# Floor tom, 16 x 16 in

**Who it is for**
- Working drummers who need a deep, stick-played drum that stands beside them and goes from gig to gig in a van.
- It has one head on top and is open below. Some owners will want to add a lower head later.

**What it must do**
- Set and hold the rim anywhere from 550 to 700 mm above the floor, level or slightly tilted, without tools.
- Stand steady with 60 N pressing down at any point of the rim on a level floor.
- Carry 150 N on any one foot without slipping, when locked by hand with no more than 1.5 N m.
- Tune with an ordinary drum key. The tuned head pulls with about 2,400 N in all. Leave at least 4 mm of further draw-down for a stretched head.
- Take rim shots.
- Accept a lower head without drilling, and not rattle before it is fitted.

**What it must fit**
- Standard 16 in drumhead: ring 406.4 mm inside, 419 mm outside, 9 mm high.
- Drum key for a 5.5 mm square.
- Tuning thread No. 12-24, so that usual spares fit.
- Spare legs of 3/8 in (9.53 mm).

**Size and mass**
- Nominal depth 16 in.
- With its legs stowed on it, it fits a round case 560 mm across and 550 mm deep inside.
- No more than 6 kg.

**Look and surroundings**
- Red sparkle body, bright metalwork, and the house name at the front.
- Indoor stages, sweat, spilt drinks, constant shaking from strokes.

**Business**
- 5,000 a year.
- Middle of the market: cost matters, but so does the finish.
- Processes and suppliers are open.

## Design

## What the brief turns into

The head's 2,400 N must be shared round its edge. A foot load of 150 N bends the leg and tries to slide it through its clamp. The 60 N on the rim is a tipping case, so the feet's positions matter more than the drum's strength.

## A shell that leaves a clean edge

1. **Diameter.** The shell is 402 mm outside and 403 mm over a 0.5 mm covering. The head's 406.4 mm ring then has 1.7 mm of room a side, and 1.1 mm over the covering's lap.
2. **Wall.** The shell is 5 mm plywood, 404 mm deep. Each end has a 2 mm outer round and a 2 mm inner bevel at 45 degrees, which leaves a 1 mm land. A 4 mm wall would have no land left after the same cuts. A plywood ring, 25 mm wide and 5 mm thick, is glued inside each end and doubles the wall there.
3. **Covering.** Red sparkle acetate stops 8 mm short of both ends. The drum can therefore stand on bare wood when the legs are stowed. The 15 mm lap lies at the back, midway between two lugs.

## Pulling the head down evenly

4. **Eight rods.** They share the pull at 2,400 / 8 = 300 N each and stand 168 mm apart round a 428 mm circle. Six would carry 400 N each. The hoop's spans would be a third longer, and by the beam rule (fourth power of span) would sag about three times as much.
5. **Hoop.** It is 1.6 mm steel with a skirt round the head's ring, a shoulder on top of it and eight ears for the rods. The rim stands 8.25 mm above the film and has an outward lip for rim shots.
6. **A loose nut in each lug.** Threads cut straight in the lug would need exact alignment, and a worn thread would scrap the lug. Instead, a steel swivel nut sits in a hole with 0.4 mm of play. Its square shoulder measures 11.2 mm over the corners in a channel 9.4 mm wide, so it cannot turn. It bears on 26 mm² of flat seat: 300 / 26 = 12 MPa.
7. **Rod length.** The rod is 65 mm long under its collar. It fills all 17 mm of the nut's thread and has 12 mm free below its tip. Drawing down 5 mm more leaves 7 mm.
8. **Ready for a lower head.** Both ends have the same edge and the same eight lugs. A spring behind each nut holds it on its seat when there is no rod. A 6.5 mm vent lets air out once the drum is closed, and its eyelet also holds the name badge.

## Legs that stand wide and travel narrow

9. **Three cranked legs.** Three feet always find the floor. Straight legs would put the feet 219.5 mm from the drum's axis, and a 5 kg drum would tip at 43 N on the rim. An 83 mm crank turned outward moves them to 302.5 mm. The widest gap between feet is 127.5 degrees, so its tipping line lies 302.5 x cos 63.75 = 134 mm from the centre. The limit is 49 x 134 / (208.5 - 134) = 88 N.
10. **Uneven spacing.** Even 120 degree spacing would be steadier. With lugs every 45 degrees, though, it always puts one bracket within 7.5 degrees (26 mm) of a lug, and at this height that leaves no working gap between the two. Brackets at 52.5 degrees either side of the badge and at 180 degrees stay at least 15 degrees from any lug. The front wing nuts face the badge, where the gap is wider.
11. **Leg section.** The worst bending is 150 x 83 = 12,450 N mm. In 9 mm S355 rod that gives 12,450 / 71.6 = 174 MPa, about half of yield.
12. **Clamp.** An eye bolt draws the leg into a 70 degree vee. At 1.5 N m an M8 wing nut pulls about 1,500 / (0.2 x 8) = 940 N. With friction of 0.15, the hold along the leg is 0.15 x (940 / sin 35° + 940) = 387 N. A plain round bore would give 0.15 x 2 x 940 = 282 N. The 10 mm bores also pass a 3/8 in spare leg, plain or with a knurl like ours.
13. **Stowing.** The legs come out and go back in feet upward, with their ends 3 mm above the floor. With the cranks pointing straight out, the drum would measure about 620 mm across. Turned to run beside the shell, they keep it within 501 mm.

## Making 5,000 a year

- **Shell and rings:** plies laminated round a form, edges routed. The shell's holes are drilled radially on an indexing jig.
- **Covering:** laser-cut flat with its holes, then rolled warm. The 9 mm holes are larger than the posts, to forgive winding errors.
- **Badge:** blanked, pierced, curved and painted brass.
- **Hoop:** pressed from a flat ring, pierced, lip rolled, then polished and chromed. This needs one thickness, rounded bends and sloping ear flanks.
- **Lugs and brackets:** die-cast zinc, 80,000 and 15,000 a year, chromed. They need draft, open backs and thin walls. The bracket's vee is broached.
- **Rods, swivel nuts and eye bolts:** cold-headed steel. The rods' and bolts' threads are rolled; the nuts are tapped.
- **Lug springs:** coiled from 0.8 mm wire.
- **Legs:** cut, knurled for 120 mm, bent twice and chromed.
- **Feet:** compression-moulded rubber.
- **Bought:** drumhead, vent eyelet, M4 screws with spring and penny washers, rod washers, M8 wing nuts.

## Putting it together

1. Glue in the rings and wind on the covering.
2. Lay on the badge, push the eyelet through and roll it over.
3. Put a nut and spring into each lug from behind, then screw the lugs on from inside the shell.
4. Put an eye bolt into each bracket, start its wing nut and screw the bracket on.
5. Lay on the head and hoop. Fit washers and rods, and tighten crosswise.
6. Slide in the legs, push on the feet and tighten the wing nuts.

## Check against the brief

- **Rim height 550 to 700 mm:** met. It runs from 486 mm, where the leg ends come level with the rim, to about 765 mm. Each leg sets separately for tilt.
- **60 N on the rim:** missed once a kick has turned a crank. With all three outward the limit is 88 N by calculation.
- **150 N on a foot:** 387 N of hold by calculation without counting the knurl; to be tested.
- **Head pull of 2,400 N:** 300 N on each rod; hoop and lugs to be tested.
- **Draw-down of 4 mm:** met, 5 mm. The rim is then 3.25 mm above the film.
- **Rim shots:** rim and lip provided; strength to be tested.
- **Lower head:** met while the lower edge is sound. The drum stands on that edge in transport, so a worn one must be trued first. It needs a guard, which the model doesn't have yet. Rattle to be tested.
- **Head, key and thread:** met. The 406.4 x 419 mm ring fits between the 403 mm drum and the hoop's 421.8 mm skirt bore. The rods have a 5.5 mm square and a No. 12-24 thread.
- **Spare legs:** met. A plain one has 0.47 mm of play in the 10 mm bores before plating. A knurl like our own adds 0.3 mm and makes 9.83 mm, which leaves 0.17 mm; bores of 9.7 mm would be 0.13 mm too narrow for it. A knurl that stands above 10 mm doesn't pass.
- **Nominal depth:** met, 404 mm for a nominal 16 in (406.4 mm).
- **Case:** met, 501 mm across and 489 mm high in a case of 560 x 550 mm.
- **Mass:** about 5 kg, estimated; to be weighed.
- **Look:** red sparkle and bright metal are met. The house name is missed: the badge has room for it, but stays blank in the model until the buyer gives the lettering. Resistance to sweat, spilt drinks and shaking is to be tested.
- **Cost:** not costed; parts, finishes and assembly have to be priced before release.

Weak spots, all still open:

- A clamped leg resists only about 21 N pushed sideways at its foot (0.15 x 2,580 x 4.5 / 83). A kick can turn the crank and let the drum tip under 60 N, so before release the legs must be held against turning and tested against kicks. Still to be worked out is a lock that keeps each crank outward at any height, lets it turn in for stowing and takes a plain spare leg. The model doesn't have one: only the clamp's friction keeps its legs from turning.
- The plain rod has 1 mm of play in its bores before clamping. Below a rim height of about 700 mm, at least one end of the bracket grips plain rod and not knurl.
- The hoop uses about a fifth of its sheet. The rest is scrap unless the middle goes to smaller hoops.
- The swivel nut's wall is 0.85 mm: 300 / 17 = 18 MPa, but thin to make. A trial batch must show that it can be headed and tapped.
- The rings are bevelled before gluing, so their height depends on care until the gluing jig has a stop for it.
- The rubber feet have no steel disc under the leg, whose end can cut through the 5 mm of rubber there. A disc must be added.

design.py (build123d, millimetres) builds the pieces and their assembly, and ends with product, the parts list, where each made piece names the folder of its shop programs.

FILE: design.py
"""Floor tom, 16 x 16 in: one head, eight rods, three legs stowed feet upward."""
from functools import cache
from math import atan, cos, degrees, radians, sin, sqrt, tan

from build123d import *


# Shell, wrap and badge
DRUM_R, DEPTH = 201.5, 404
WRAP_T, BARE = 0.5, 8  # red sparkle sheet; it leaves the wood bare at both ends
WRAP_HOLE = 9  # wider than the holes under it, and covered by the fittings
WALL = 5
SHELL_R = DRUM_R - WRAP_T
BORE_R = SHELL_R - WALL
SEAM_ANGLE, LAP, LAP_R, LAP_GLUE = 45, 15, 150, 0.06  # the wrap's end curves over its start in a cemented lap between two rear lugs
LAP_RUN = sqrt((DRUM_R + LAP_GLUE - LAP_R) ** 2 - (SHELL_R - LAP_R) ** 2)  # straight, where it lifts off the shell
LAP_CREST = degrees(atan(LAP_RUN / (SHELL_R - LAP_R)))
WRAP_TURN, LAP_TURN = 360 + degrees(LAP / 2 / DRUM_R) - LAP_CREST, LAP_CREST + degrees(LAP / 2 / LAP_R)
EDGE_ROUND, EDGE_BEVEL = 2, 2  # bearing edge: round outside, 45 degrees inside, a land of 1 between
RING_W, RING_T, RING_LAND, GLUE_LINE = 25, 5, 0.5, 0.1  # reinforcing rings, scarfed to fit the bore
RING_R = BORE_R - GLUE_LINE
BADGE_W, BADGE_H, BADGE_T, VENT_Z = 53, 29, 0.4, 205
VENT_D, VENT_HOLE, EYELET_RIM, EYELET_T, EYELET_DOME, EYELET_ROLL = 6.5, 7.5, 11, 0.3, 1.2, 1.8

# Hoop: the skirt takes the ring of a standard 16 in head, and the bore clears its collar
HOOP_T, HOOP_BEND = 1.6, 1.6
HOOP_Z = 397  # top of the shoulder and the ears
HOOP_R, LIP_R, SKIRT_R = 204.5, 208.5, 212.5
HOOP_UP, HOOP_DOWN = 15.5, 11.5
EAR_R, EAR_TIP, EAR_FLAT, EAR_ROOT, EAR_SLOPE, EAR_BLEND, EAR_HOLE = 221, 11, 14, 40, 50, 4, 6.5

# Head: a standard 16 in drumhead, bought as one unit
HEAD = "drumhead 16 in, single ply 10 mil polyester, potted in an aluminium ring 406.4 x 419 x 9"
FILM_T, COLLAR_SLOPE, COLLAR_DROP = 0.25, 18, 16
CHANNEL_R, CHANNEL_W, CHANNEL_H, CHANNEL_MOUTH = 203.2, 6.3, 9, 2.5
CHANNEL_Z = HOOP_Z - HOOP_T - CHANNEL_H

# Tension rod: the standard drum thread No. 12-24 UNC, and the square of a standard drum key
ROD_D, ROD_PITCH, ROD_L, ROD_THREAD = 5.5, 25.4 / 24, 65, 45
ROD_SHANK = 4.7  # also the thread's blank, which stays within class 2A when plated
KEY_SQUARE, KEY_H, COLLAR_D, COLLAR_H = 5.5, 7, 9, 1.6
ROD_OFF = 12.5  # from the wrap to the rod's axis
TAKE_UP = 5  # how much further the hoop can be drawn down
ROD_WASHER = (5.8, 11, 1)

# Lug: z away from the shell, the nose at y = 0, the point toward -y. The lower row stands ready for a second head.
LUGS, LUG_INSET = 8, 52
LUG_ANGLES = [360 / LUGS * (k + 0.5) for k in range(LUGS)]
LUG_L, LUG_W, LUG_H, LUG_CREST = 63, 16.6, 21, 16
CREASE_W, CREASE_H = 0.75, 0.78  # where flank and roof meet, as parts of width and height
NOSE_L, NOSE_W, NOSE_H, NOSE_HOLE, NOSE_BLEND, SHOULDER = 6, 13.6, 18, 7.6, 1.2, 3
LUG_WALL, NUT_SEAT, POCKET_END, SPRING_SEAT, TAIL_ROOM = 1.5, 10, 26, 31, (40, 55)
LUG_POSTS = ((-5.5, 6), (-35.5, 13))  # each post's place, and the height that its cored hole reaches
DRAFT, CORE_ROUND = 2, 0.8
POST_D, POST_L, POST_HOLE, CORE_PIN = 6.7, 4.8, 7, 3.1
SCREW_D, SCREW_L, SCREW_TAP, SCREW_DRILL, TAP_DEPTH, DRILL_DEPTH = 4, 12, 0.7, 3.3, 10.2, 11.4
SCREW_HEAD_D, SCREW_HEAD_H = 8, 3.1  # ISO 7045 M4
SHELL_WASHER = (4.3, 16, 1.2)  # penny washer M4
LOCK_WASHER = (4.1, 7.6, 0.9)  # DIN 127 B M4, pressed flat; the shell shakes at every stroke
NUT_D, NUT_PROUD, NUT_SQUARE, NUT_FLANGE, NUT_SPIGOT, NUT_PLAY = 7.2, 2, 8.5, 2.5, 2.5, 0.3
SPRING_D, SPRING_WIRE, SPRING_COILS, SPRING_FREE = 8.9, 0.8, 11, 26  # it closes solid while the nut is still in the nose, and so is its stop
SPRING_L = SPRING_SEAT - NUT_SEAT - NUT_FLANGE

# Leg bracket: z away from the shell, y along the leg, the wing nut toward +x
BRACKET_Z, BRACKET_ANGLE = 103.5, 52.5
BASE_L, BASE_W, BASE_END, BASE_SIDE, BASE_H = 61, 40, 23, 25, 4.5
BLOCK_L, BLOCK_H, BLOCK_BACK = 55.5, 28, 8
CHEEK_MID, CHEEK_END, CHEEK_FLAT, CHEEK_TILT = 13, 7, 15, 8
BRACKET_WALL, BRACKET_ROOM, BRACKET_POSTS = 2.2, 46, ((-24, 10.5), (24, 10.5))
SADDLE_Y, SADDLE_Z, PAD_L, PAD_T = 8, 9, 20, 4  # a rib each side of the eye takes the leg; the cheek is thicker between them
LEG_OFF, LEG_BORE = 18, 10  # from the wrap to the leg's axis; its bore in bracket and eye passes the plated knurl, and a knurled 3/8 in leg
VEE_ANGLE, VEE_DEEP = 70, 5  # the bracket's bore ends in a vee on the nut's side, which wedges the leg against turning
EYE_SQUARE, EYE_CORNER, EYE_BACK, EYE_FRONT, EYE_PLAY, EYE_SINK = 12.5, 2, 7.5, 8, 0.5, 11.7
BOLT_D, BOLT_PITCH, BOLT_BLANK, BOLT_TIP, BOLT_HOLE = 8, 1.25, 7.1, 23, 9  # the blank keeps the plated thread within 6g
MARK_L, MARK_W, MARK_DEEP = 5.4, 1.2, 0.8  # the cross struck into the bolt's tip
WING_SPAN, WING_H, WING_R, WING_T, BOSS_D, BOSS_TOP, BOSS_H = 39, 20, 6, 2.8, 16, 13, 10  # wing nut M8, German form

# Leg and foot
LEG_D, LEG_STRAIGHT, LEG_SPLAY, LEG_ANGLE, LEG_TIP, LEG_BEND = 9, 393, 83, 52, 23.5, 15
LEG_RISE = LEG_SPLAY / tan(radians(LEG_ANGLE))
LEG_L = LEG_STRAIGHT + LEG_RISE + LEG_TIP
LEG_Z, LEG_CHAMFER, LEG_OUT = 3, 1, 130
LEG_DOWN = (259, 262.75, 259)  # how far each leg slides until its bend meets the bracket
KNURL_L, KNURL_D = 120, 9.3  # diamond knurl from the straight end, and the size over its crests; drawn plain like the threads
CENTRE_D = 3  # a spot for the tailstock while it is knurled
FOOT_L, FOOT_D, FOOT_MOUTH, FOOT_BORE, FOOT_DEEP = 21, 16.5, 13.5, 8.3, 16  # one on each leg

# Each leg: its place round the shell, its bracket's turn, its foot's heading, its wing nut's turn
LEGS = [(-BRACKET_ANGLE, 0, -45, 33), (BRACKET_ANGLE, 180, 47, -13), (180, 0, 180, 0)]

UP = (Align.CENTER, Align.CENTER, Align.MIN)
DOWN = (Align.CENTER, Align.CENTER, Align.MAX)
CLAMP = Pos(0, 0, LEG_OFF) * Rot(0, 90 - CHEEK_TILT, 0)  # in the bracket: z along the eye bolt, from the leg's axis


def on_shell(angle, z, turn=0):
    """A place on the wrap, so many degrees from the badge: z outward, y up."""
    return Rot(0, 0, angle) * Pos(0, -DRUM_R, z) * Rot(90, 0, 0) * Rot(0, 0, turn)


UPPER_LUGS = [on_shell(a, DEPTH - LUG_INSET) for a in LUG_ANGLES]
LUG_PLACES = UPPER_LUGS + [on_shell(a, LUG_INSET, 180) for a in LUG_ANGLES]
BRACKET_PLACES = [on_shell(a, BRACKET_Z, turn) for a, turn, _, _ in LEGS]
POST_PLACES = [p * Pos(0, y) for p in LUG_PLACES for y, _ in LUG_POSTS] + [p * Pos(0, y) for p in BRACKET_PLACES for y, _ in BRACKET_POSTS]
VENT = on_shell(0, VENT_Z)
SHELL_HOLES = [(p, POST_HOLE) for p in POST_PLACES] + [(VENT, VENT_HOLE)]
WRAP_HOLES = [(p, WRAP_HOLE) for p, _ in SHELL_HOLES]


def drilled(holes):
    return [place * Cylinder(d / 2, 4 * WALL, mode=Mode.PRIVATE) for place, d in holes]


def make_shell():
    with BuildPart() as shell:
        with BuildSketch(Plane.XZ) as wall:
            with Locations((BORE_R, 0)):
                Rectangle(WALL, DEPTH, align=Align.MIN)
            chamfer(wall.vertices().group_by(Axis.X)[0], EDGE_BEVEL)
            fillet(wall.vertices().group_by(Axis.X)[-1], EDGE_ROUND)
        revolve(axis=Axis.Z)
        add(drilled(SHELL_HOLES), mode=Mode.SUBTRACT)
    return shell.part


def make_reinforcing_ring():
    with BuildPart() as ring:  # its bevel carries the shell's on
        with BuildSketch(Plane.XZ) as band:
            with Locations((RING_R - RING_T, 0)):
                Rectangle(RING_T, RING_W, align=Align.MIN)
            chamfer(band.vertices().group_by(Axis.X)[0].sort_by(Axis.Y)[-1], RING_T - RING_LAND)
        revolve(axis=Axis.Z)
    return ring.part


def make_wrap():
    with BuildPart() as wrap:
        with BuildSketch(Plane.XY.offset(BARE)):
            with BuildLine():
                turn = CenterArc((0, 0), SHELL_R + WRAP_T / 2, SEAM_ANGLE, -WRAP_TURN)
                run = Line(turn @ 1, turn @ 1 + (turn % 1) * LAP_RUN)
                JernArc(run @ 1, run % 1, LAP_R + WRAP_T / 2, -LAP_TURN)
            trace(line_width=WRAP_T)
        extrude(amount=DEPTH - 2 * BARE, dir=(0, 0, 1))
        add(drilled(WRAP_HOLES), mode=Mode.SUBTRACT)
    return wrap.part


def drum(r=DRUM_R):
    """The drum as a fitting sees it, for the hollow of its back."""
    return Pos(0, 0, -DRUM_R) * Cylinder(r, DEPTH, rotation=(90, 0, 0), mode=Mode.PRIVATE)


def make_badge():
    with BuildPart() as badge:
        with BuildSketch():
            Ellipse(BADGE_W / 2, BADGE_H / 2)
            Circle(VENT_HOLE / 2, mode=Mode.SUBTRACT)
        extrude(amount=WALL, both=True)
        add(drum(DRUM_R + BADGE_T), mode=Mode.INTERSECT)
        add(drum(), mode=Mode.SUBTRACT)
    return badge.part


def make_eyelet():
    wide, grip = (EYELET_RIM - VENT_D) / 4, BADGE_T + WRAP_T + WALL + 0.05
    with BuildPart() as eyelet:
        with BuildSketch(Plane.XZ):
            with Locations((VENT_D / 2 + wide, 0)):
                Ellipse(wide, EYELET_DOME)
                Ellipse(wide - EYELET_T, EYELET_DOME - EYELET_T, mode=Mode.SUBTRACT)
                Rectangle(EYELET_RIM, EYELET_RIM, align=(Align.CENTER, Align.MAX), mode=Mode.SUBTRACT)
            with Locations((VENT_D / 2, -grip)):
                Rectangle(EYELET_T, grip, align=Align.MIN)
                Rectangle(EYELET_ROLL, EYELET_T, align=(Align.MIN, Align.MAX))  # flared inside the shell
        revolve(axis=Axis.Z)
    return eyelet.part


def collar_r(drop, skin=0):
    """Radius of the film's collar, so far below the bearing edge."""
    slope = radians(COLLAR_SLOPE)
    return SHELL_R - EDGE_ROUND + (EDGE_ROUND + skin) / cos(slope) + (drop - EDGE_ROUND) * tan(slope)


def head_form(skin, drop):
    """The solid under the film, with the bearing edge at z = 0."""
    with BuildPart() as form:
        with BuildSketch(Plane.XZ) as half:
            Polygon((0, -drop), (collar_r(drop, skin), -drop), (collar_r(-skin, skin), skin), (0, skin), align=None)
            fillet(half.vertices().group_by(Axis.Y)[-1].sort_by(Axis.X)[-1], EDGE_ROUND + skin)
        revolve(axis=Axis.Z)
    return form.part


@cache
def make_head_film():
    with BuildPart() as film:
        add(head_form(FILM_T, COLLAR_DROP))
        add(head_form(0, COLLAR_DROP), mode=Mode.SUBTRACT)
    return film.part


def make_head_ring():
    with BuildPart() as ring:  # the channel and its resin are drawn as one
        with BuildSketch(Plane.XZ) as section:
            with Locations((CHANNEL_R, 0)):
                Rectangle(CHANNEL_W, CHANNEL_H, align=Align.MIN)
            chamfer(section.vertices().group_by(Axis.X)[0].sort_by(Axis.Y)[-1], CHANNEL_MOUTH)
            fillet(section.vertices().group_by(Axis.X)[-1], 0.5)
        revolve(axis=Axis.Z)
        add(Pos(0, 0, DEPTH - CHANNEL_Z) * make_head_film(), mode=Mode.SUBTRACT)
    return ring.part


@cache
def hoop_form(inset, height=HOOP_UP):
    """The solid within the hoop's outer face (inset 0) or inner face (inset HOOP_T): skirt, ear hoods and upper wall."""
    low, slope = -HOOP_DOWN - 3, radians(EAR_SLOPE)
    top = EAR_FLAT / 2 - inset * tan(slope / 2)
    foot = top + (-inset - low) / tan(slope)
    with BuildPart() as form:
        with Locations((0, 0, low)):
            Cylinder(SKIRT_R - inset, -inset - low, align=UP)
        for angle in LUG_ANGLES:
            with BuildSketch(Plane.YZ.rotated((0, 0, angle)).offset(HOOP_R - 5)):
                Polygon((-foot, low), (foot, low), (top, -inset), (-top, -inset), align=None)
            extrude(amount=EAR_R - HOOP_R + 17)
        fillet(form.edges().filter_by(GeomType.ELLIPSE), EAR_BLEND + inset)
        rim = form.faces().sort_by(Axis.Z)[-1].edges()
        fillet([e for e in rim if (e @ 0.5).length < EAR_R + 10], HOOP_BEND + HOOP_T - inset)
        with Locations((0, 0, -inset)):
            Cylinder(HOOP_R + HOOP_T - inset, height + inset, align=UP)
        fillet(form.edges().filter_by(GeomType.CIRCLE).filter_by(lambda e: abs(e.radius - HOOP_R - HOOP_T + inset) < 0.01).sort_by(Axis.Z)[0], HOOP_BEND + inset)
    return form.part


EAR_PLACES = PolarLocations(DRUM_R + ROD_OFF, LUGS, LUG_ANGLES[0]).locations


def pressed_hoop(height):
    """The hoop as it leaves the press, its upper wall still straight."""
    with BuildPart() as hoop:
        add(hoop_form(0, height))
        add(hoop_form(HOOP_T, height), mode=Mode.SUBTRACT)
        with BuildSketch(Plane.XY.offset(-HOOP_DOWN)) as plan:
            Circle(SKIRT_R + 0.3)
            with PolarLocations(0, LUGS, LUG_ANGLES[0]):
                Polygon((SKIRT_R - 2, -EAR_ROOT / 2), (EAR_R, -EAR_TIP / 2), (EAR_R, EAR_TIP / 2), (SKIRT_R - 2, EAR_ROOT / 2), align=None)
            fillet([v for v in plan.vertices() if Vector(v).length > EAR_R], 2 * EAR_BLEND)
            with Locations(EAR_PLACES):
                Circle(EAR_HOLE / 2, mode=Mode.SUBTRACT)
        extrude(amount=HOOP_DOWN + height, mode=Mode.INTERSECT)
    return hoop.part


def make_hoop():
    curl = HOOP_UP - HOOP_BEND - HOOP_T
    with BuildPart() as hoop:
        add(pressed_hoop(curl))
        with BuildSketch(Plane.XZ):  # the lip, rolled outward
            with Locations((HOOP_R + HOOP_T + HOOP_BEND, curl)):
                Circle(HOOP_BEND + HOOP_T)
                Circle(HOOP_BEND, mode=Mode.SUBTRACT)
                Rectangle(HOOP_UP, HOOP_UP, align=(Align.MAX, Align.MIN), mode=Mode.INTERSECT)
            with Locations((LIP_R, HOOP_UP)):
                Rectangle(LIP_R - HOOP_R - HOOP_T - HOOP_BEND, HOOP_T, align=Align.MAX)
        revolve(axis=Axis.Z)
    return hoop.part


def make_tension_rod():
    with BuildPart() as rod:
        with BuildSketch(Plane.XY.offset(COLLAR_H)):
            RectangleRounded(KEY_SQUARE, KEY_SQUARE, 0.6)
        extrude(amount=KEY_H)
        with Locations((0, 0, COLLAR_H)):  # the corners are coned off to lead the key on
            Cone(KEY_SQUARE / 2 + KEY_H - 0.5, KEY_SQUARE / 2 - 0.5, KEY_H, align=UP, mode=Mode.INTERSECT)
        with BuildSketch(Plane.XZ) as half:
            Polygon((0, -ROD_L), (ROD_D / 2, -ROD_L), (ROD_D / 2, ROD_THREAD - ROD_L), (ROD_SHANK / 2, ROD_THREAD - ROD_L), (ROD_SHANK / 2, 0),
                    (COLLAR_D / 2, 0), (COLLAR_D / 2, COLLAR_H), (0, COLLAR_H), align=None)
            fillet(half.vertices().group_by(Axis.X)[-1], 0.4)
            chamfer(half.vertices().group_by(Axis.Y)[0].sort_by(Axis.X)[-1], 0.6)
        revolve(axis=Axis.Z)
    return rod.part


def make_washer(bore, d, t):
    with BuildPart() as washer:
        Cylinder(d / 2, t, align=UP)
        Hole(bore / 2)
    return washer.part


def make_lock_washer():
    _, d, t = LOCK_WASHER
    with BuildPart() as washer:
        add(make_washer(*LOCK_WASHER))
        with Locations(Location((d / 2, 0, t / 2), (30, 0, 0))):
            Box(d / 2, 0.3, 4 * t, mode=Mode.SUBTRACT)
    return washer.part


def lug_section(y, wall=0):
    """Across the lug, y behind its nose: two flat flanks under an arched roof. Side view and plan are arcs that run out in the point."""
    def arc(rise):
        r = ((LUG_L + 1 - LUG_CREST) ** 2 + rise ** 2) / (2 * rise)
        return rise - r + sqrt(r * r - (y - LUG_CREST) ** 2)

    w, h = arc(LUG_W / 2), arc(LUG_H)
    crease = (CREASE_W * w - wall, CREASE_H * h - wall / 2)
    with BuildSketch(Plane.XZ.offset(y)) as section:
        with BuildLine():
            Polyline(crease, (w - wall, -0.5 - wall), (wall - w, -0.5 - wall), (-crease[0], crease[1]))
            ThreePointArc(crease, (0, h - wall * (1 + (y / LUG_L) ** 4)), (-crease[0], crease[1]))
        make_face()
    return section.sketch


def drafted(y0, y1, width, height):
    """A block from y0 to y1 behind the nose, which narrows away from the shell."""
    with BuildPart() as block:
        with BuildSketch(Plane.XY.offset(-1)):
            with Locations((0, -(y0 + y1) / 2)):
                Rectangle(width, y1 - y0)
        extrude(amount=height + 1, taper=DRAFT)
    return block.part


@cache
def lug_body():
    with BuildPart() as nose:
        with BuildSketch(Plane.XZ.offset(-1)):
            with BuildLine():
                r = NOSE_H - ROD_OFF
                Polyline((r, ROD_OFF), (NOSE_W / 2, -0.5), (-NOSE_W / 2, -0.5), (-r, ROD_OFF))
                ThreePointArc((r, ROD_OFF), (0, NOSE_H), (-r, ROD_OFF))
            make_face()
        extrude(amount=NUT_SEAT + 3)
        add(drafted(-0.5, LUG_L, 2 * LUG_W, LUG_H), mode=Mode.INTERSECT)
        fillet(nose.faces().sort_by(Axis.Y)[-1].edges().filter_by(lambda e: e.center().Z > 0), 1)
    with BuildPart() as body:
        loft([lug_section(NOSE_L - 1 + (LUG_L - NOSE_L + 1) * k / 8) for k in range(9)])
        add(drafted(NOSE_L - 0.5, 2 * LUG_L, 2 * LUG_W, 2 * LUG_H), mode=Mode.INTERSECT)
        fillet(body.faces().sort_by(Axis.Y)[-1].edges().filter_by(lambda e: e.center().Z > 0), SHOULDER)
        add(nose.part)
        fillet(body.edges().filter_by(lambda e: abs(e.center().Y + NOSE_L) < 1 and e.center().Z > 0), NOSE_BLEND)
    return body.part


@cache
def lug_rooms():
    """The open back: a channel that keeps the nut from turning over all its travel and cradles the spring, and the hollow of the tail."""
    slope, half = tan(radians(DRAFT)), NUT_SQUARE / 2 + NUT_PLAY
    low, top = ROD_OFF - half, ROD_OFF + half
    mouth = half + (top + 1) * slope
    with BuildPart() as tail:
        loft([lug_section(y, LUG_WALL) for y in (TAIL_ROOM[0] - 1, sum(TAIL_ROOM) / 2, TAIL_ROOM[1] + 1)])
        add(drafted(*TAIL_ROOM, LUG_W, LUG_H), mode=Mode.INTERSECT)
    with BuildPart() as rooms:
        for end, corner in ((POCKET_END, CORE_ROUND), (SPRING_SEAT + 1, SPRING_D / 2)):
            with BuildSketch(Plane.XZ) as channel:
                Polygon((-mouth, -1), (mouth, -1), (half, top), (-half, top), align=None)
                fillet(channel.vertices().group_by(Axis.Y)[-1], corner)
            extrude(amount=end)
        with BuildSketch(Plane.YZ):  # the nut's seat has no draft, and stands square to the rod
            Polygon((-SPRING_SEAT - (top + 1) * slope, -1), ((low + 1) * slope - NUT_SEAT, -1), (-NUT_SEAT, low), (-NUT_SEAT, top), (-SPRING_SEAT, top), align=None)
        extrude(amount=LUG_W, both=True, mode=Mode.INTERSECT)
        add(tail.part)
    return rooms.part


def posts(rows, height=0.2):
    slope = tan(radians(DRAFT))
    with BuildPart() as studs:
        with Locations([(0, y, -POST_L) for y, _ in rows]):
            Cone(POST_D / 2 - POST_L * slope, POST_D / 2 + height * slope, POST_L + height, align=UP)
    return studs.part


def core_pins(rows):
    with BuildPart() as pins:
        for y, top in rows:
            length = top + POST_L + 1
            with Locations((0, y, top)):
                Cone(CORE_PIN / 2, CORE_PIN / 2 - length * tan(radians(DRAFT)), length, align=DOWN)
        fillet(pins.edges().filter_by(GeomType.CIRCLE).filter_by(lambda e: e.center().Z > 0), 0.5)
    return pins.part


def post_holes(rows):
    with BuildPart() as holes:  # tapped M4
        add(core_pins(rows))
        with Locations([(0, y, -POST_L) for y, _ in rows]):
            Cylinder(SCREW_D / 2, TAP_DEPTH, align=UP)
            Cylinder(SCREW_DRILL / 2, DRILL_DEPTH, align=UP)
        with Locations([(0, y, DRILL_DEPTH - POST_L) for y, _ in rows]):
            Cone(SCREW_DRILL / 2, 0, 0.3 * SCREW_DRILL, align=UP)
    return holes.part


def make_lug():
    with BuildPart() as lug:
        add(lug_body())
        add([lug_rooms(), drum()], mode=Mode.SUBTRACT)
        add(posts(LUG_POSTS))
        add(post_holes(LUG_POSTS), mode=Mode.SUBTRACT)
        with Locations(Pos(0, 1, ROD_OFF) * Rot(90, 0, 0)):
            Cylinder(NOSE_HOLE / 2, NUT_SEAT + 2, align=UP, mode=Mode.SUBTRACT)
    return lug.part

def make_swivel_nut():
    with BuildPart() as nut:
        with BuildSketch():  # the square shoulder
            RectangleRounded(NUT_SQUARE, NUT_SQUARE, 1)
        extrude(amount=-NUT_FLANGE)
        with Locations((0, 0, -NUT_FLANGE - NUT_SPIGOT)):  # behind the shoulder, the barrel centres the spring
            Cylinder(NUT_D / 2, NUT_SPIGOT + NUT_FLANGE + NUT_SEAT + NUT_PROUD, align=UP)
        chamfer(nut.edges().group_by(Axis.Z)[0] + nut.edges().group_by(Axis.Z)[-1], 0.3)
        Hole(ROD_D / 2)
    return nut.part


def make_lug_spring():
    with BuildPart() as spring:  # holds the nut up in the nose
        Cylinder(SPRING_D / 2, SPRING_L, align=UP)
        Hole(SPRING_D / 2 - SPRING_WIRE)
    return spring.part

def make_shell_screw():
    with BuildPart() as screw:
        Cylinder(SCREW_HEAD_D / 2, SCREW_HEAD_H, align=UP)
        fillet(screw.edges().sort_by(Axis.Z)[-1], 1.8)
        Cylinder(SCREW_D / 2, SCREW_L, align=DOWN)
        with BuildSketch(Plane.XY.offset(SCREW_HEAD_H)):  # cross recess
            Rectangle(4.2, 1)
            Rectangle(1, 4.2)
        extrude(amount=-2, mode=Mode.SUBTRACT)
    return screw.part


def base_outline(inset):
    """The eight-sided plate that lies on the wrap."""
    x, end, y, side = BASE_W / 2 - inset, BASE_END / 2 - inset / 2, BASE_L / 2 - inset, BASE_SIDE / 2 - inset / 4
    return [(x, side), (end, y), (-end, y), (-x, side), (-x, -side), (-end, -y), (end, -y), (x, -side)]


def block_outline(z, inset):
    """The block's plan at height z: a flat back, and a crowned cheek that leans square to the eye bolt."""
    tilt, ease = radians(CHEEK_TILT), (z - LEG_OFF) * tan(radians(DRAFT))
    mid, end = [(d - inset) / cos(tilt) - (z - LEG_OFF) * tan(tilt) for d in (CHEEK_MID, CHEEK_END)]
    back, y = inset - BLOCK_BACK + ease, BLOCK_L / 2 - ease
    end += (mid - end) * ease / (BLOCK_L - CHEEK_FLAT) * 2
    return [(back, y), (back, -y), (end, -y), (mid, -CHEEK_FLAT / 2), (mid, CHEEK_FLAT / 2), (end, y)]


@cache
def bracket_body():
    with BuildPart() as base:
        with BuildSketch(Plane.XY.offset(-2)):
            Polygon(*base_outline(0), align=None)
        extrude(amount=BASE_H + 2, taper=DRAFT)
        fillet(base.edges().filter_by(lambda e: e.center().Z > -1), 1.2)
    with BuildPart() as body:
        for z in (1, BLOCK_H):
            with BuildSketch(Plane.XY.offset(z)):
                Polygon(*block_outline(z, 0), align=None)
        loft(ruled=True)
        fillet(body.edges().filter_by(lambda e: 2 < e.center().Z < BLOCK_H - 1 and abs(e.center().Y) < CHEEK_FLAT), 10)
        fillet(body.edges().filter_by(lambda e: e.center().Z > BLOCK_H - 1 or e.center().Z > 2 and abs(e.center().Y) > BLOCK_L / 2 - 2), 2.2)
        add(base.part)
        fillet(body.faces().filter_by(Plane.XY).sort_by(Axis.Z)[-2].inner_wires()[0].edges(), 0.5)
    return body.part


@cache
def bracket_room():
    with BuildPart() as room:
        for z in (-2, BLOCK_H - BRACKET_WALL):
            with BuildSketch(Plane.XY.offset(z)):
                Polygon(*block_outline(z, BRACKET_WALL), align=None)
        loft(ruled=True)
        fillet(room.edges().group_by(Axis.Z)[-1], CORE_ROUND)
        with BuildSketch(Plane.XY.offset(-2)):
            Polygon(*base_outline(BRACKET_WALL), align=None)
        extrude(amount=BASE_H - BRACKET_WALL + 2, taper=DRAFT)
        add(drafted(-BRACKET_ROOM / 2, BRACKET_ROOM / 2, 2 * BASE_W, BLOCK_H), mode=Mode.INTERSECT)
        add(posts(BRACKET_POSTS, BLOCK_H), mode=Mode.SUBTRACT)
        with BuildSketch(Plane.XY.offset(SADDLE_Z)):
            with Locations((0, SADDLE_Y), (0, -SADDLE_Y)):
                Rectangle(BASE_W, BRACKET_WALL)
        extrude(amount=BLOCK_H - SADDLE_Z, taper=-DRAFT / 2, mode=Mode.SUBTRACT)
        with Locations(CLAMP * Pos(0, 0, CHEEK_MID - PAD_T)):
            Box(PAD_L, 2 * SADDLE_Y, PAD_T, align=UP, mode=Mode.SUBTRACT)
    return room.part


def eye_window(length):
    with BuildPart() as window:  # the square eye goes in through the back wall, which keeps it from turning
        with BuildSketch(Plane.YZ.offset(BRACKET_WALL + 1 - BLOCK_BACK)):
            with Locations((0, (CLAMP * Pos(0, 0, 1 - EYE_BACK)).position.Z)):
                RectangleRounded(EYE_SQUARE + EYE_PLAY, EYE_SQUARE + 2 * EYE_PLAY, EYE_CORNER)
        extrude(amount=-length, taper=-DRAFT / 2)
    return window.part


VEE_SIN, VEE_COS = sin(radians(VEE_ANGLE / 2)), cos(radians(VEE_ANGLE / 2))
BORE_BACK = (LEG_BORE - LEG_D) / 2 / VEE_SIN  # from the clamped leg's axis to that of the round bore
VEE = [(side * (LEG_D / 2 - z * VEE_SIN) / VEE_COS, z) for side, z in
       ((1, LEG_BORE / 2 * VEE_SIN - BORE_BACK), (1, VEE_DEEP), (-1, VEE_DEEP), (-1, LEG_BORE / 2 * VEE_SIN - BORE_BACK))]


def make_bracket():
    with BuildPart() as bracket:
        add(bracket_body())
        add(drum(), mode=Mode.SUBTRACT)
        add(posts(BRACKET_POSTS))
        add(bracket_room(), mode=Mode.SUBTRACT)
        add(post_holes(BRACKET_POSTS), mode=Mode.SUBTRACT)
        with BuildSketch(Plane(CLAMP * Rot(90, 0, 0))):  # the leg's bore and its vee
            with Locations((0, -BORE_BACK)):
                Circle(LEG_BORE / 2)
            Polygon(*VEE, align=None)
        extrude(amount=BASE_L / 2, both=True, mode=Mode.SUBTRACT)
        with Locations(CLAMP):
            Cylinder(BOLT_HOLE / 2, BOLT_TIP, align=UP, mode=Mode.SUBTRACT)
        add(eye_window(BASE_W), mode=Mode.SUBTRACT)
    return bracket.part


def cross_mark():
    a, b = MARK_L / 2, MARK_W / 2
    return [p for c, s in ((1, 0), (0, 1), (-1, 0), (0, -1)) for p in ((a * c + b * s, a * s - b * c), (a * c - b * s, a * s + b * c), (b * c - b * s, b * s + b * c))]


EYE_MOUTHS = [Pos(0, side * EYE_SQUARE / 2, (LEG_BORE - LEG_D) / 2) * Rot(-90 * side, 0, 0) for side in (1, -1)]


def make_eye_bolt():
    with BuildPart() as bolt:
        with BuildSketch(Plane.XY.offset(-EYE_BACK)):  # the eye
            RectangleRounded(EYE_SQUARE, EYE_SQUARE, EYE_CORNER)
        extrude(amount=EYE_BACK + EYE_FRONT)
        Cylinder(BOLT_D / 2, BOLT_TIP, align=UP)
        chamfer(bolt.edges().sort_by(Axis.Z)[-1], 0.8)
        with Locations(EYE_MOUTHS):  # countersunk to lead the leg in
            CounterSinkHole(LEG_BORE / 2, EYE_SINK / 2, EYE_SQUARE, counter_sink_angle=90)
        with BuildSketch(Plane.XY.offset(BOLT_TIP)):
            Polygon(*cross_mark(), align=None)
        extrude(amount=-MARK_DEEP, mode=Mode.SUBTRACT)
    return bolt.part


def make_wing_nut():
    with BuildPart() as nut:
        with BuildSketch(Plane.XZ):
            with Locations((WING_SPAN / 2 - WING_R, WING_H - WING_R)):
                Circle(WING_R)
            with Locations((0.38 * BOSS_TOP, BOSS_H / 2)):
                Circle(0.36 * BOSS_H)
            make_hull()
        extrude(amount=WING_T / 2, both=True)
        fillet(nut.edges().group_by(Axis.Y)[0] + nut.edges().group_by(Axis.Y)[-1], 0.3 * WING_T)
        mirror(about=Plane.YZ)
        Cone(BOSS_D / 2, BOSS_TOP / 2, BOSS_H, align=UP)
        Hole(BOLT_D / 2)
    return nut.part


def make_leg():
    with BuildPart() as leg:
        with BuildLine(Plane.XZ):
            FilletPolyline((0, 0), (0, LEG_STRAIGHT), (LEG_SPLAY, LEG_STRAIGHT + LEG_RISE), (LEG_SPLAY, LEG_L), radius=LEG_BEND)
        with BuildSketch():
            Circle(LEG_D / 2)
        sweep()
        chamfer(leg.edges().group_by(Axis.Z)[0] + leg.edges().group_by(Axis.Z)[-1], LEG_CHAMFER)
        Cone(CENTRE_D / 2, 0, CENTRE_D / 2, align=UP, mode=Mode.SUBTRACT)
    return leg.part


def make_foot():
    with BuildPart() as foot:
        with BuildSketch(Plane.XZ) as half:
            Polygon((FOOT_BORE / 2, 0), (FOOT_MOUTH / 2, 0), (FOOT_D / 2, FOOT_DEEP), (FOOT_D / 2 - 0.2, FOOT_L), (0, FOOT_L), (0, FOOT_DEEP), (FOOT_BORE / 2, FOOT_DEEP), align=None)
            fillet(half.vertices().group_by(Axis.Y)[-1].sort_by(Axis.X)[-1], 3)
            fillet(half.vertices().group_by(Axis.Y)[0], 0.8)
        revolve(axis=Axis.Z)
    return foot.part


if __name__ == "__main__":
    ring, lug, nut, spring, screw = make_reinforcing_ring(), make_lug(), make_swivel_nut(), make_lug_spring(), make_shell_screw()
    rod, rod_washer, shell_washer, lock_washer = make_tension_rod(), make_washer(*ROD_WASHER), make_washer(*SHELL_WASHER), make_lock_washer()
    bracket, eye_bolt, wing_nut, leg, foot = make_bracket(), make_eye_bolt(), make_wing_nut(), make_leg(), make_foot()
    ring_z = DEPTH - EDGE_BEVEL - RING_W
    in_nose = Pos(0, -NUT_SEAT, ROD_OFF) * Rot(-90, 0, 0)
    rods = [Rot(0, 0, a) * Pos(0, -DRUM_R - ROD_OFF, HOOP_Z) for a in LUG_ANGLES]
    inside = [p * Pos(0, 0, sqrt(BORE_R ** 2 - SHELL_WASHER[1] ** 2 / 4) - DRUM_R) * Rot(180, 0, 0) for p in POST_PLACES]
    clamps = [p * CLAMP for p in BRACKET_PLACES]
    legs = [Pos((p * Pos(0, 0, LEG_OFF)).position) * Pos(0, 0, LEG_Z - BRACKET_Z) * Rot(0, 0, row[2]) for p, row in zip(BRACKET_PLACES, LEGS)]

    assembly = Compound(children=[
        Location() * make_shell(),  # Shell-1
        Pos(0, 0, ring_z) * ring,  # Reinforcing ring-1
        Pos(0, 0, DEPTH - ring_z) * Rot(180, 0, 0) * ring,  # Reinforcing ring-2
        Location() * make_wrap(),  # Wrap-1
        VENT * make_badge(),  # Badge-1
        VENT * Pos(0, 0, BADGE_T) * make_eyelet(),  # Vent eyelet-1
        Pos(0, 0, DEPTH) * make_head_film(),  # Head film-1
        Pos(0, 0, CHANNEL_Z) * make_head_ring(),  # Head ring-1
        Pos(0, 0, HOOP_Z) * make_hoop(),  # Hoop-1
        *[p * rod_washer for p in rods],  # Rod washer
        *[p * Pos(0, 0, ROD_WASHER[2]) * rod for p in rods],  # Tension rod
        *[p * lug for p in LUG_PLACES],  # Lug
        *[p * in_nose * nut for p in LUG_PLACES],  # Swivel nut
        *[p * in_nose * Pos(0, 0, -NUT_FLANGE - SPRING_L) * spring for p in LUG_PLACES],  # Lug spring
        *[p * shell_washer for p in inside],  # Shell washer
        *[p * Pos(0, 0, SHELL_WASHER[2]) * lock_washer for p in inside],  # Lock washer
        *[p * Pos(0, 0, SHELL_WASHER[2] + LOCK_WASHER[2]) * screw for p in inside],  # Shell screw
        *[p * bracket for p in BRACKET_PLACES],  # Bracket
        *[p * eye_bolt for p in clamps],  # Eye bolt
        *[p * Pos(0, 0, CHEEK_MID) * Rot(0, 0, -row[3]) * wing_nut for p, row in zip(clamps, LEGS)],  # Wing nut
        *[p * leg for p in legs],  # Leg
        *[p * Pos(LEG_SPLAY, 0, LEG_L - FOOT_DEEP) * foot for p in legs],  # Foot
    ])

    def copies(name, count):
        return [f"{name}-{k + 1}" for k in range(count)]

    def way(place, local=(0, 0, 1)):
        return list((place * Pos(local)).position - place.position)

    def lug_steps(k, place):
        n, out, along = k + 1, Vector(way(place)), Vector(way(place, (0, 1, 0)))
        screws = (2 * k + 1, 2 * k + 2)
        return [{"group": f"lug {n}", "steps": [
                    {"put": [f"Lug-{n}"]},
                    {"put": [f"Swivel nut-{n}"], "path": [list(along * -(NUT_SEAT + NUT_PROUD + 0.7)), list(out * -LUG_H * 1.5)]},
                    {"put": [f"Lug spring-{n}"], "from": list(-out), "travel": 30}]},
                *fitted(f"lug {n}", out, screws)]

    def bracket_steps(k, place):
        n, bolt = k + 1, Vector(way(clamps[k]))
        first = 2 * len(LUG_PLACES) + 2 * k + 1
        return [{"group": f"bracket {n}", "steps": [
                    {"put": [f"Bracket-{n}"]},
                    {"put": [f"Eye bolt-{n}"], "from": list(-bolt), "travel": 40},
                    {"put": [f"Wing nut-{n}"], "from": list(bolt), "travel": 15}]},  # only started, and tightened once the leg is in
                *fitted(f"bracket {n}", Vector(way(place)), (first, first + 1))]

    def fitted(group, out, screws):
        return [{"put": [f"@{group}"], "from": list(out), "travel": 20},
                {"put": [f"Shell washer-{j}" for j in screws], "from": list(-out), "travel": 15},
                {"put": [f"Lock washer-{j}" for j in screws], "from": list(-out), "travel": 15},
                {"put": [f"Shell screw-{j}" for j in screws], "from": list(-out), "travel": 20}]

    def thread(male, d, pitch, start, end):
        return {"male": male, "d": d, "pitch": pitch, "from": list(start), "to": list(end)}

    def post_threads(rows):
        return [thread(False, SCREW_D, SCREW_TAP, (0, y, -POST_L), (0, y, TAP_DEPTH - POST_L)) for y, _ in rows]

    rod_in = DEPTH - LUG_INSET + NUT_PROUD - (HOOP_Z + ROD_WASHER[2] - ROD_L)
    above, three, eight = [0, 0, 1], (1, 2, 3), range(1, LUGS + 1)
    product = {
        "name": "Floor tom 16 x 16 in",
        "yearly": 5000,
        "pieces": {
            "Shell": {"folder": "shell", "material": "plywood", "finish": "cherry"},
            "Reinforcing ring": {"folder": "reinforcing_ring", "material": "plywood", "finish": "cherry"},
            "Wrap": {"folder": "wrap", "material": "acetate", "finish": "#960c1e plastic"},
            "Badge": {"folder": "badge", "material": "brass C260", "finish": "black paint"},
            "Vent eyelet": {"bought": "vent eyelet 6.5 mm, rim 11, grip 6, brass", "material": "brass", "finish": "brass", "grams": 0.7, "set": True},
            "Head film": {"bought": HEAD, "material": "PET", "finish": "white plastic", "grams": 50, "flexible": True},
            "Head ring": {"bought": HEAD, "material": "aluminium", "finish": "aluminium", "grams": 110},
            "Hoop": {"folder": "hoop", "material": "steel DC01", "finish": "chrome"},
            "Rod washer": {"bought": "drum tension rod washer No. 12, 5.8 x 11 x 1, nickel plated steel", "material": "mild steel", "finish": "nickel", "grams": 0.55},
            "Tension rod": {"folder": "tension_rod", "material": "cold-heading steel C10C", "finish": "chrome",
                            "threads": [thread(True, ROD_D, ROD_PITCH, (0, 0, -ROD_L), (0, 0, ROD_THREAD - ROD_L))]},
            "Lug": {"folder": "lug", "material": "zinc", "finish": "chrome", "threads": post_threads(LUG_POSTS)},
            "Swivel nut": {"folder": "swivel_nut", "material": "cold-heading steel C10C", "finish": "nickel",
                           "threads": [thread(False, ROD_D, ROD_PITCH, (0, 0, -NUT_FLANGE - NUT_SPIGOT), (0, 0, NUT_SEAT + NUT_PROUD))]},
            "Lug spring": {"folder": "lug_spring", "material": "spring steel", "finish": "steel"},
            "Shell washer": {"bought": "large or penny washer M4, 16 x 1.2, zinc steel", "material": "mild steel", "finish": "zinc steel", "grams": 1.8},
            "Lock washer": {"bought": "spring lock washer M4, DIN 127 B, 4.1 x 7.6 x 0.9", "material": "spring steel", "finish": "zinc steel", "grams": 0.19},
            "Shell screw": {"bought": "ISO7045 M4x12"},
            "Bracket": {"folder": "bracket", "material": "zinc", "finish": "chrome", "threads": post_threads(BRACKET_POSTS)},
            "Eye bolt": {"folder": "eye_bolt", "material": "cold-heading steel C10C", "finish": "chrome",
                         "threads": [thread(True, BOLT_D, BOLT_PITCH, (0, 0, BOLT_TIP), (0, 0, EYE_FRONT + 2))]},
            "Wing nut": {"bought": "wing nut M8, German form, span 39, steel, chrome", "material": "mild steel", "finish": "chrome", "grams": 17,
                         "threads": [thread(False, BOLT_D, BOLT_PITCH, (0, 0, 0), (0, 0, BOSS_H))]},
            "Leg": {"folder": "leg", "material": "structural steel S355", "finish": "chrome"},
            "Foot": {"folder": "foot", "material": "rubber NR", "finish": "black rubber"},
        },
        "bodies": {
            "drum": ["Shell-1"],  # with the eye bolts, which shift under 1.5 mm as they clamp, and the swivel nuts, which float on their springs
            "hoop": ["Hoop-1", "Head ring-1", "Head film-1"],  # the hoop only presses on the ring, and the film's middle stays on the shell
            **{f"rod {n}": [f"Tension rod-{n}", f"Rod washer-{n}"] for n in eight},  # the washer is loose under the collar and needn't turn with it
            **{f"wing nut {n}": [f"Wing nut-{n}"] for n in three},
            **{f"leg {n}": [f"Leg-{n}", f"Foot-{n}"] for n in three},
        },
        "joins": [
            ["Reinforcing ring-1", "Shell-1", "glue"], ["Reinforcing ring-2", "Shell-1", "glue"], ["Wrap-1", "Shell-1", "glue"],
            ["Vent eyelet-1", "Shell-1", "stake"], ["Vent eyelet-1", "Badge-1", "stake"],  # the badge lies under the rim; only the inner end is flared
            ["Hoop-1", "Head ring-1", "rests"],  # its shoulder lies on the ring, and the rods keep it from turning
            *[[f"Foot-{n}", f"Leg-{n}", "press"] for n in three],
        ],
        "joints": [
            # Nothing guides the hoop: it floats on the head, goes down as the rods are tightened crosswise, and lifts off once they are out
            {"name": "tension", "type": "slide", "on": "drum", "moves": "hoop", "at": [0, 0, HOOP_Z], "axis": above, "range": [-TAKE_UP, TAKE_UP]},
            *[{"name": f"rod {n}", "type": "screw", "on": "drum", "moves": f"rod {n}", "at": list(p.position), "axis": above, "pitch": ROD_PITCH,
               "range": [-360 * TAKE_UP / ROD_PITCH, 360 * rod_in / ROD_PITCH], "comes_out": True} for n, p in zip(eight, rods)],
            *[{"name": f"wing nut {n}", "type": "screw", "on": "drum", "moves": f"wing nut {n}", "at": list(p.position), "axis": way(p), "pitch": BOLT_PITCH,
               "range": [0, 360 * BOSS_H / BOLT_PITCH], "comes_out": True} for n, p in zip(three, clamps)],
            # For playing, each leg is pulled out and put back from below, foot down; only the way it is stowed is a joint here
            *[{"name": f"leg {n}", "type": "turn-slide", "on": "drum", "moves": f"leg {n}", "at": list(p.position), "axis": above,
               "range": {"slide": [-LEG_DOWN[n - 1], LEG_OUT], "turn": [-180, 180]}, "after": {f"wing nut {n}": 360, f"leg {n}.slide": 40}, "comes_out": True, "lifted": True,
               "holds_by": [f"Eye bolt-{n}", f"Leg-{n}"]} for n, p in zip(three, legs)],
        ],
        # A wing nut seats on the cheek only because the eye has drawn the leg tight in its bores
        "stops": [*[{"joint": f"wing nut {n}", "at": 0, "between": [f"Wing nut-{n}", f"Bracket-{n}"]} for n in three],
                  *[{"joint": f"leg {n}.slide", "at": -LEG_DOWN[n - 1], "between": [f"Leg-{n}", f"Bracket-{n}"]} for n in three]],
        "followers": [{"joint": "tension", "between": ["Hoop-1", *copies("Rod washer", LUGS)], "toward": 1}],  # the film lifts the hoop against the rods until it is slack
        # The film stretches over the bearing edge as the hoop comes down, and so never reaches the reinforcing ring
        "bends": [["Head film-1", "Shell-1"], ["Head film-1", "Reinforcing ring-1"]],
        "order": [
            {"put": ["Shell-1"]},
            {"put": ["Reinforcing ring-1"], "from": above, "travel": 40},
            {"put": ["Reinforcing ring-2"], "from": [0, 0, -1], "travel": 40},
            {"put": ["Wrap-1"], "from": above, "travel": DEPTH},  # it is started on pins in its first holes and wound on over contact glue, not slid
            {"put": ["Badge-1"], "from": way(VENT), "travel": 20},
            {"put": ["Vent eyelet-1"], "from": way(VENT), "travel": 20},
            *[step for k, p in enumerate(LUG_PLACES) for step in lug_steps(k, p)],
            *[step for k, p in enumerate(BRACKET_PLACES) for step in bracket_steps(k, p)],
            {"put": ["Head ring-1", "Head film-1"], "from": above, "travel": 40},
            {"put": ["Hoop-1"], "from": above, "travel": 40},
            {"put": copies("Rod washer", LUGS), "from": above, "travel": 30},
            {"put": copies("Tension rod", LUGS), "from": above, "travel": ROD_L + 20},
            {"put": copies("Leg", 3), "from": above, "travel": LEG_OUT + 10},
            {"put": copies("Foot", 3), "from": above, "travel": 30},
        ],
        "spec": {
            "size": [None, None, 490], "grams": 5000,
            "work": [{"drive": "rod 1", "by": "hand", "out": "tension", "travel": TAKE_UP, "newtons": 300}],
            "loads": [{"on": "Swivel nut-1", "newtons": 300, "way": above}, {"on": "Foot-1", "newtons": 150, "way": [0, 0, -1]}],
        },
        "show": [
            {"move": {f"rod {n}": 360 for n in eight}, "seconds": 0.8},
            {"move": {f"rod {n}": -360 for n in eight}, "seconds": 1.2},
            {"move": {f"wing nut {n}": 360 for n in three}, "seconds": 0.8},
            {"move": {f"leg {n}.slide": 60 for n in three}, "seconds": 0.6},
            {"move": {f"leg {n}.turn": -180 for n in three}, "seconds": 0.8},
            {"move": {f"leg {n}.turn": 0 for n in three}, "seconds": 0.8},
            {"move": {f"leg {n}.slide": 0 for n in three}, "seconds": 0.6},
            {"move": {f"wing nut {n}": 0 for n in three}, "seconds": 0.8},
        ],
    }
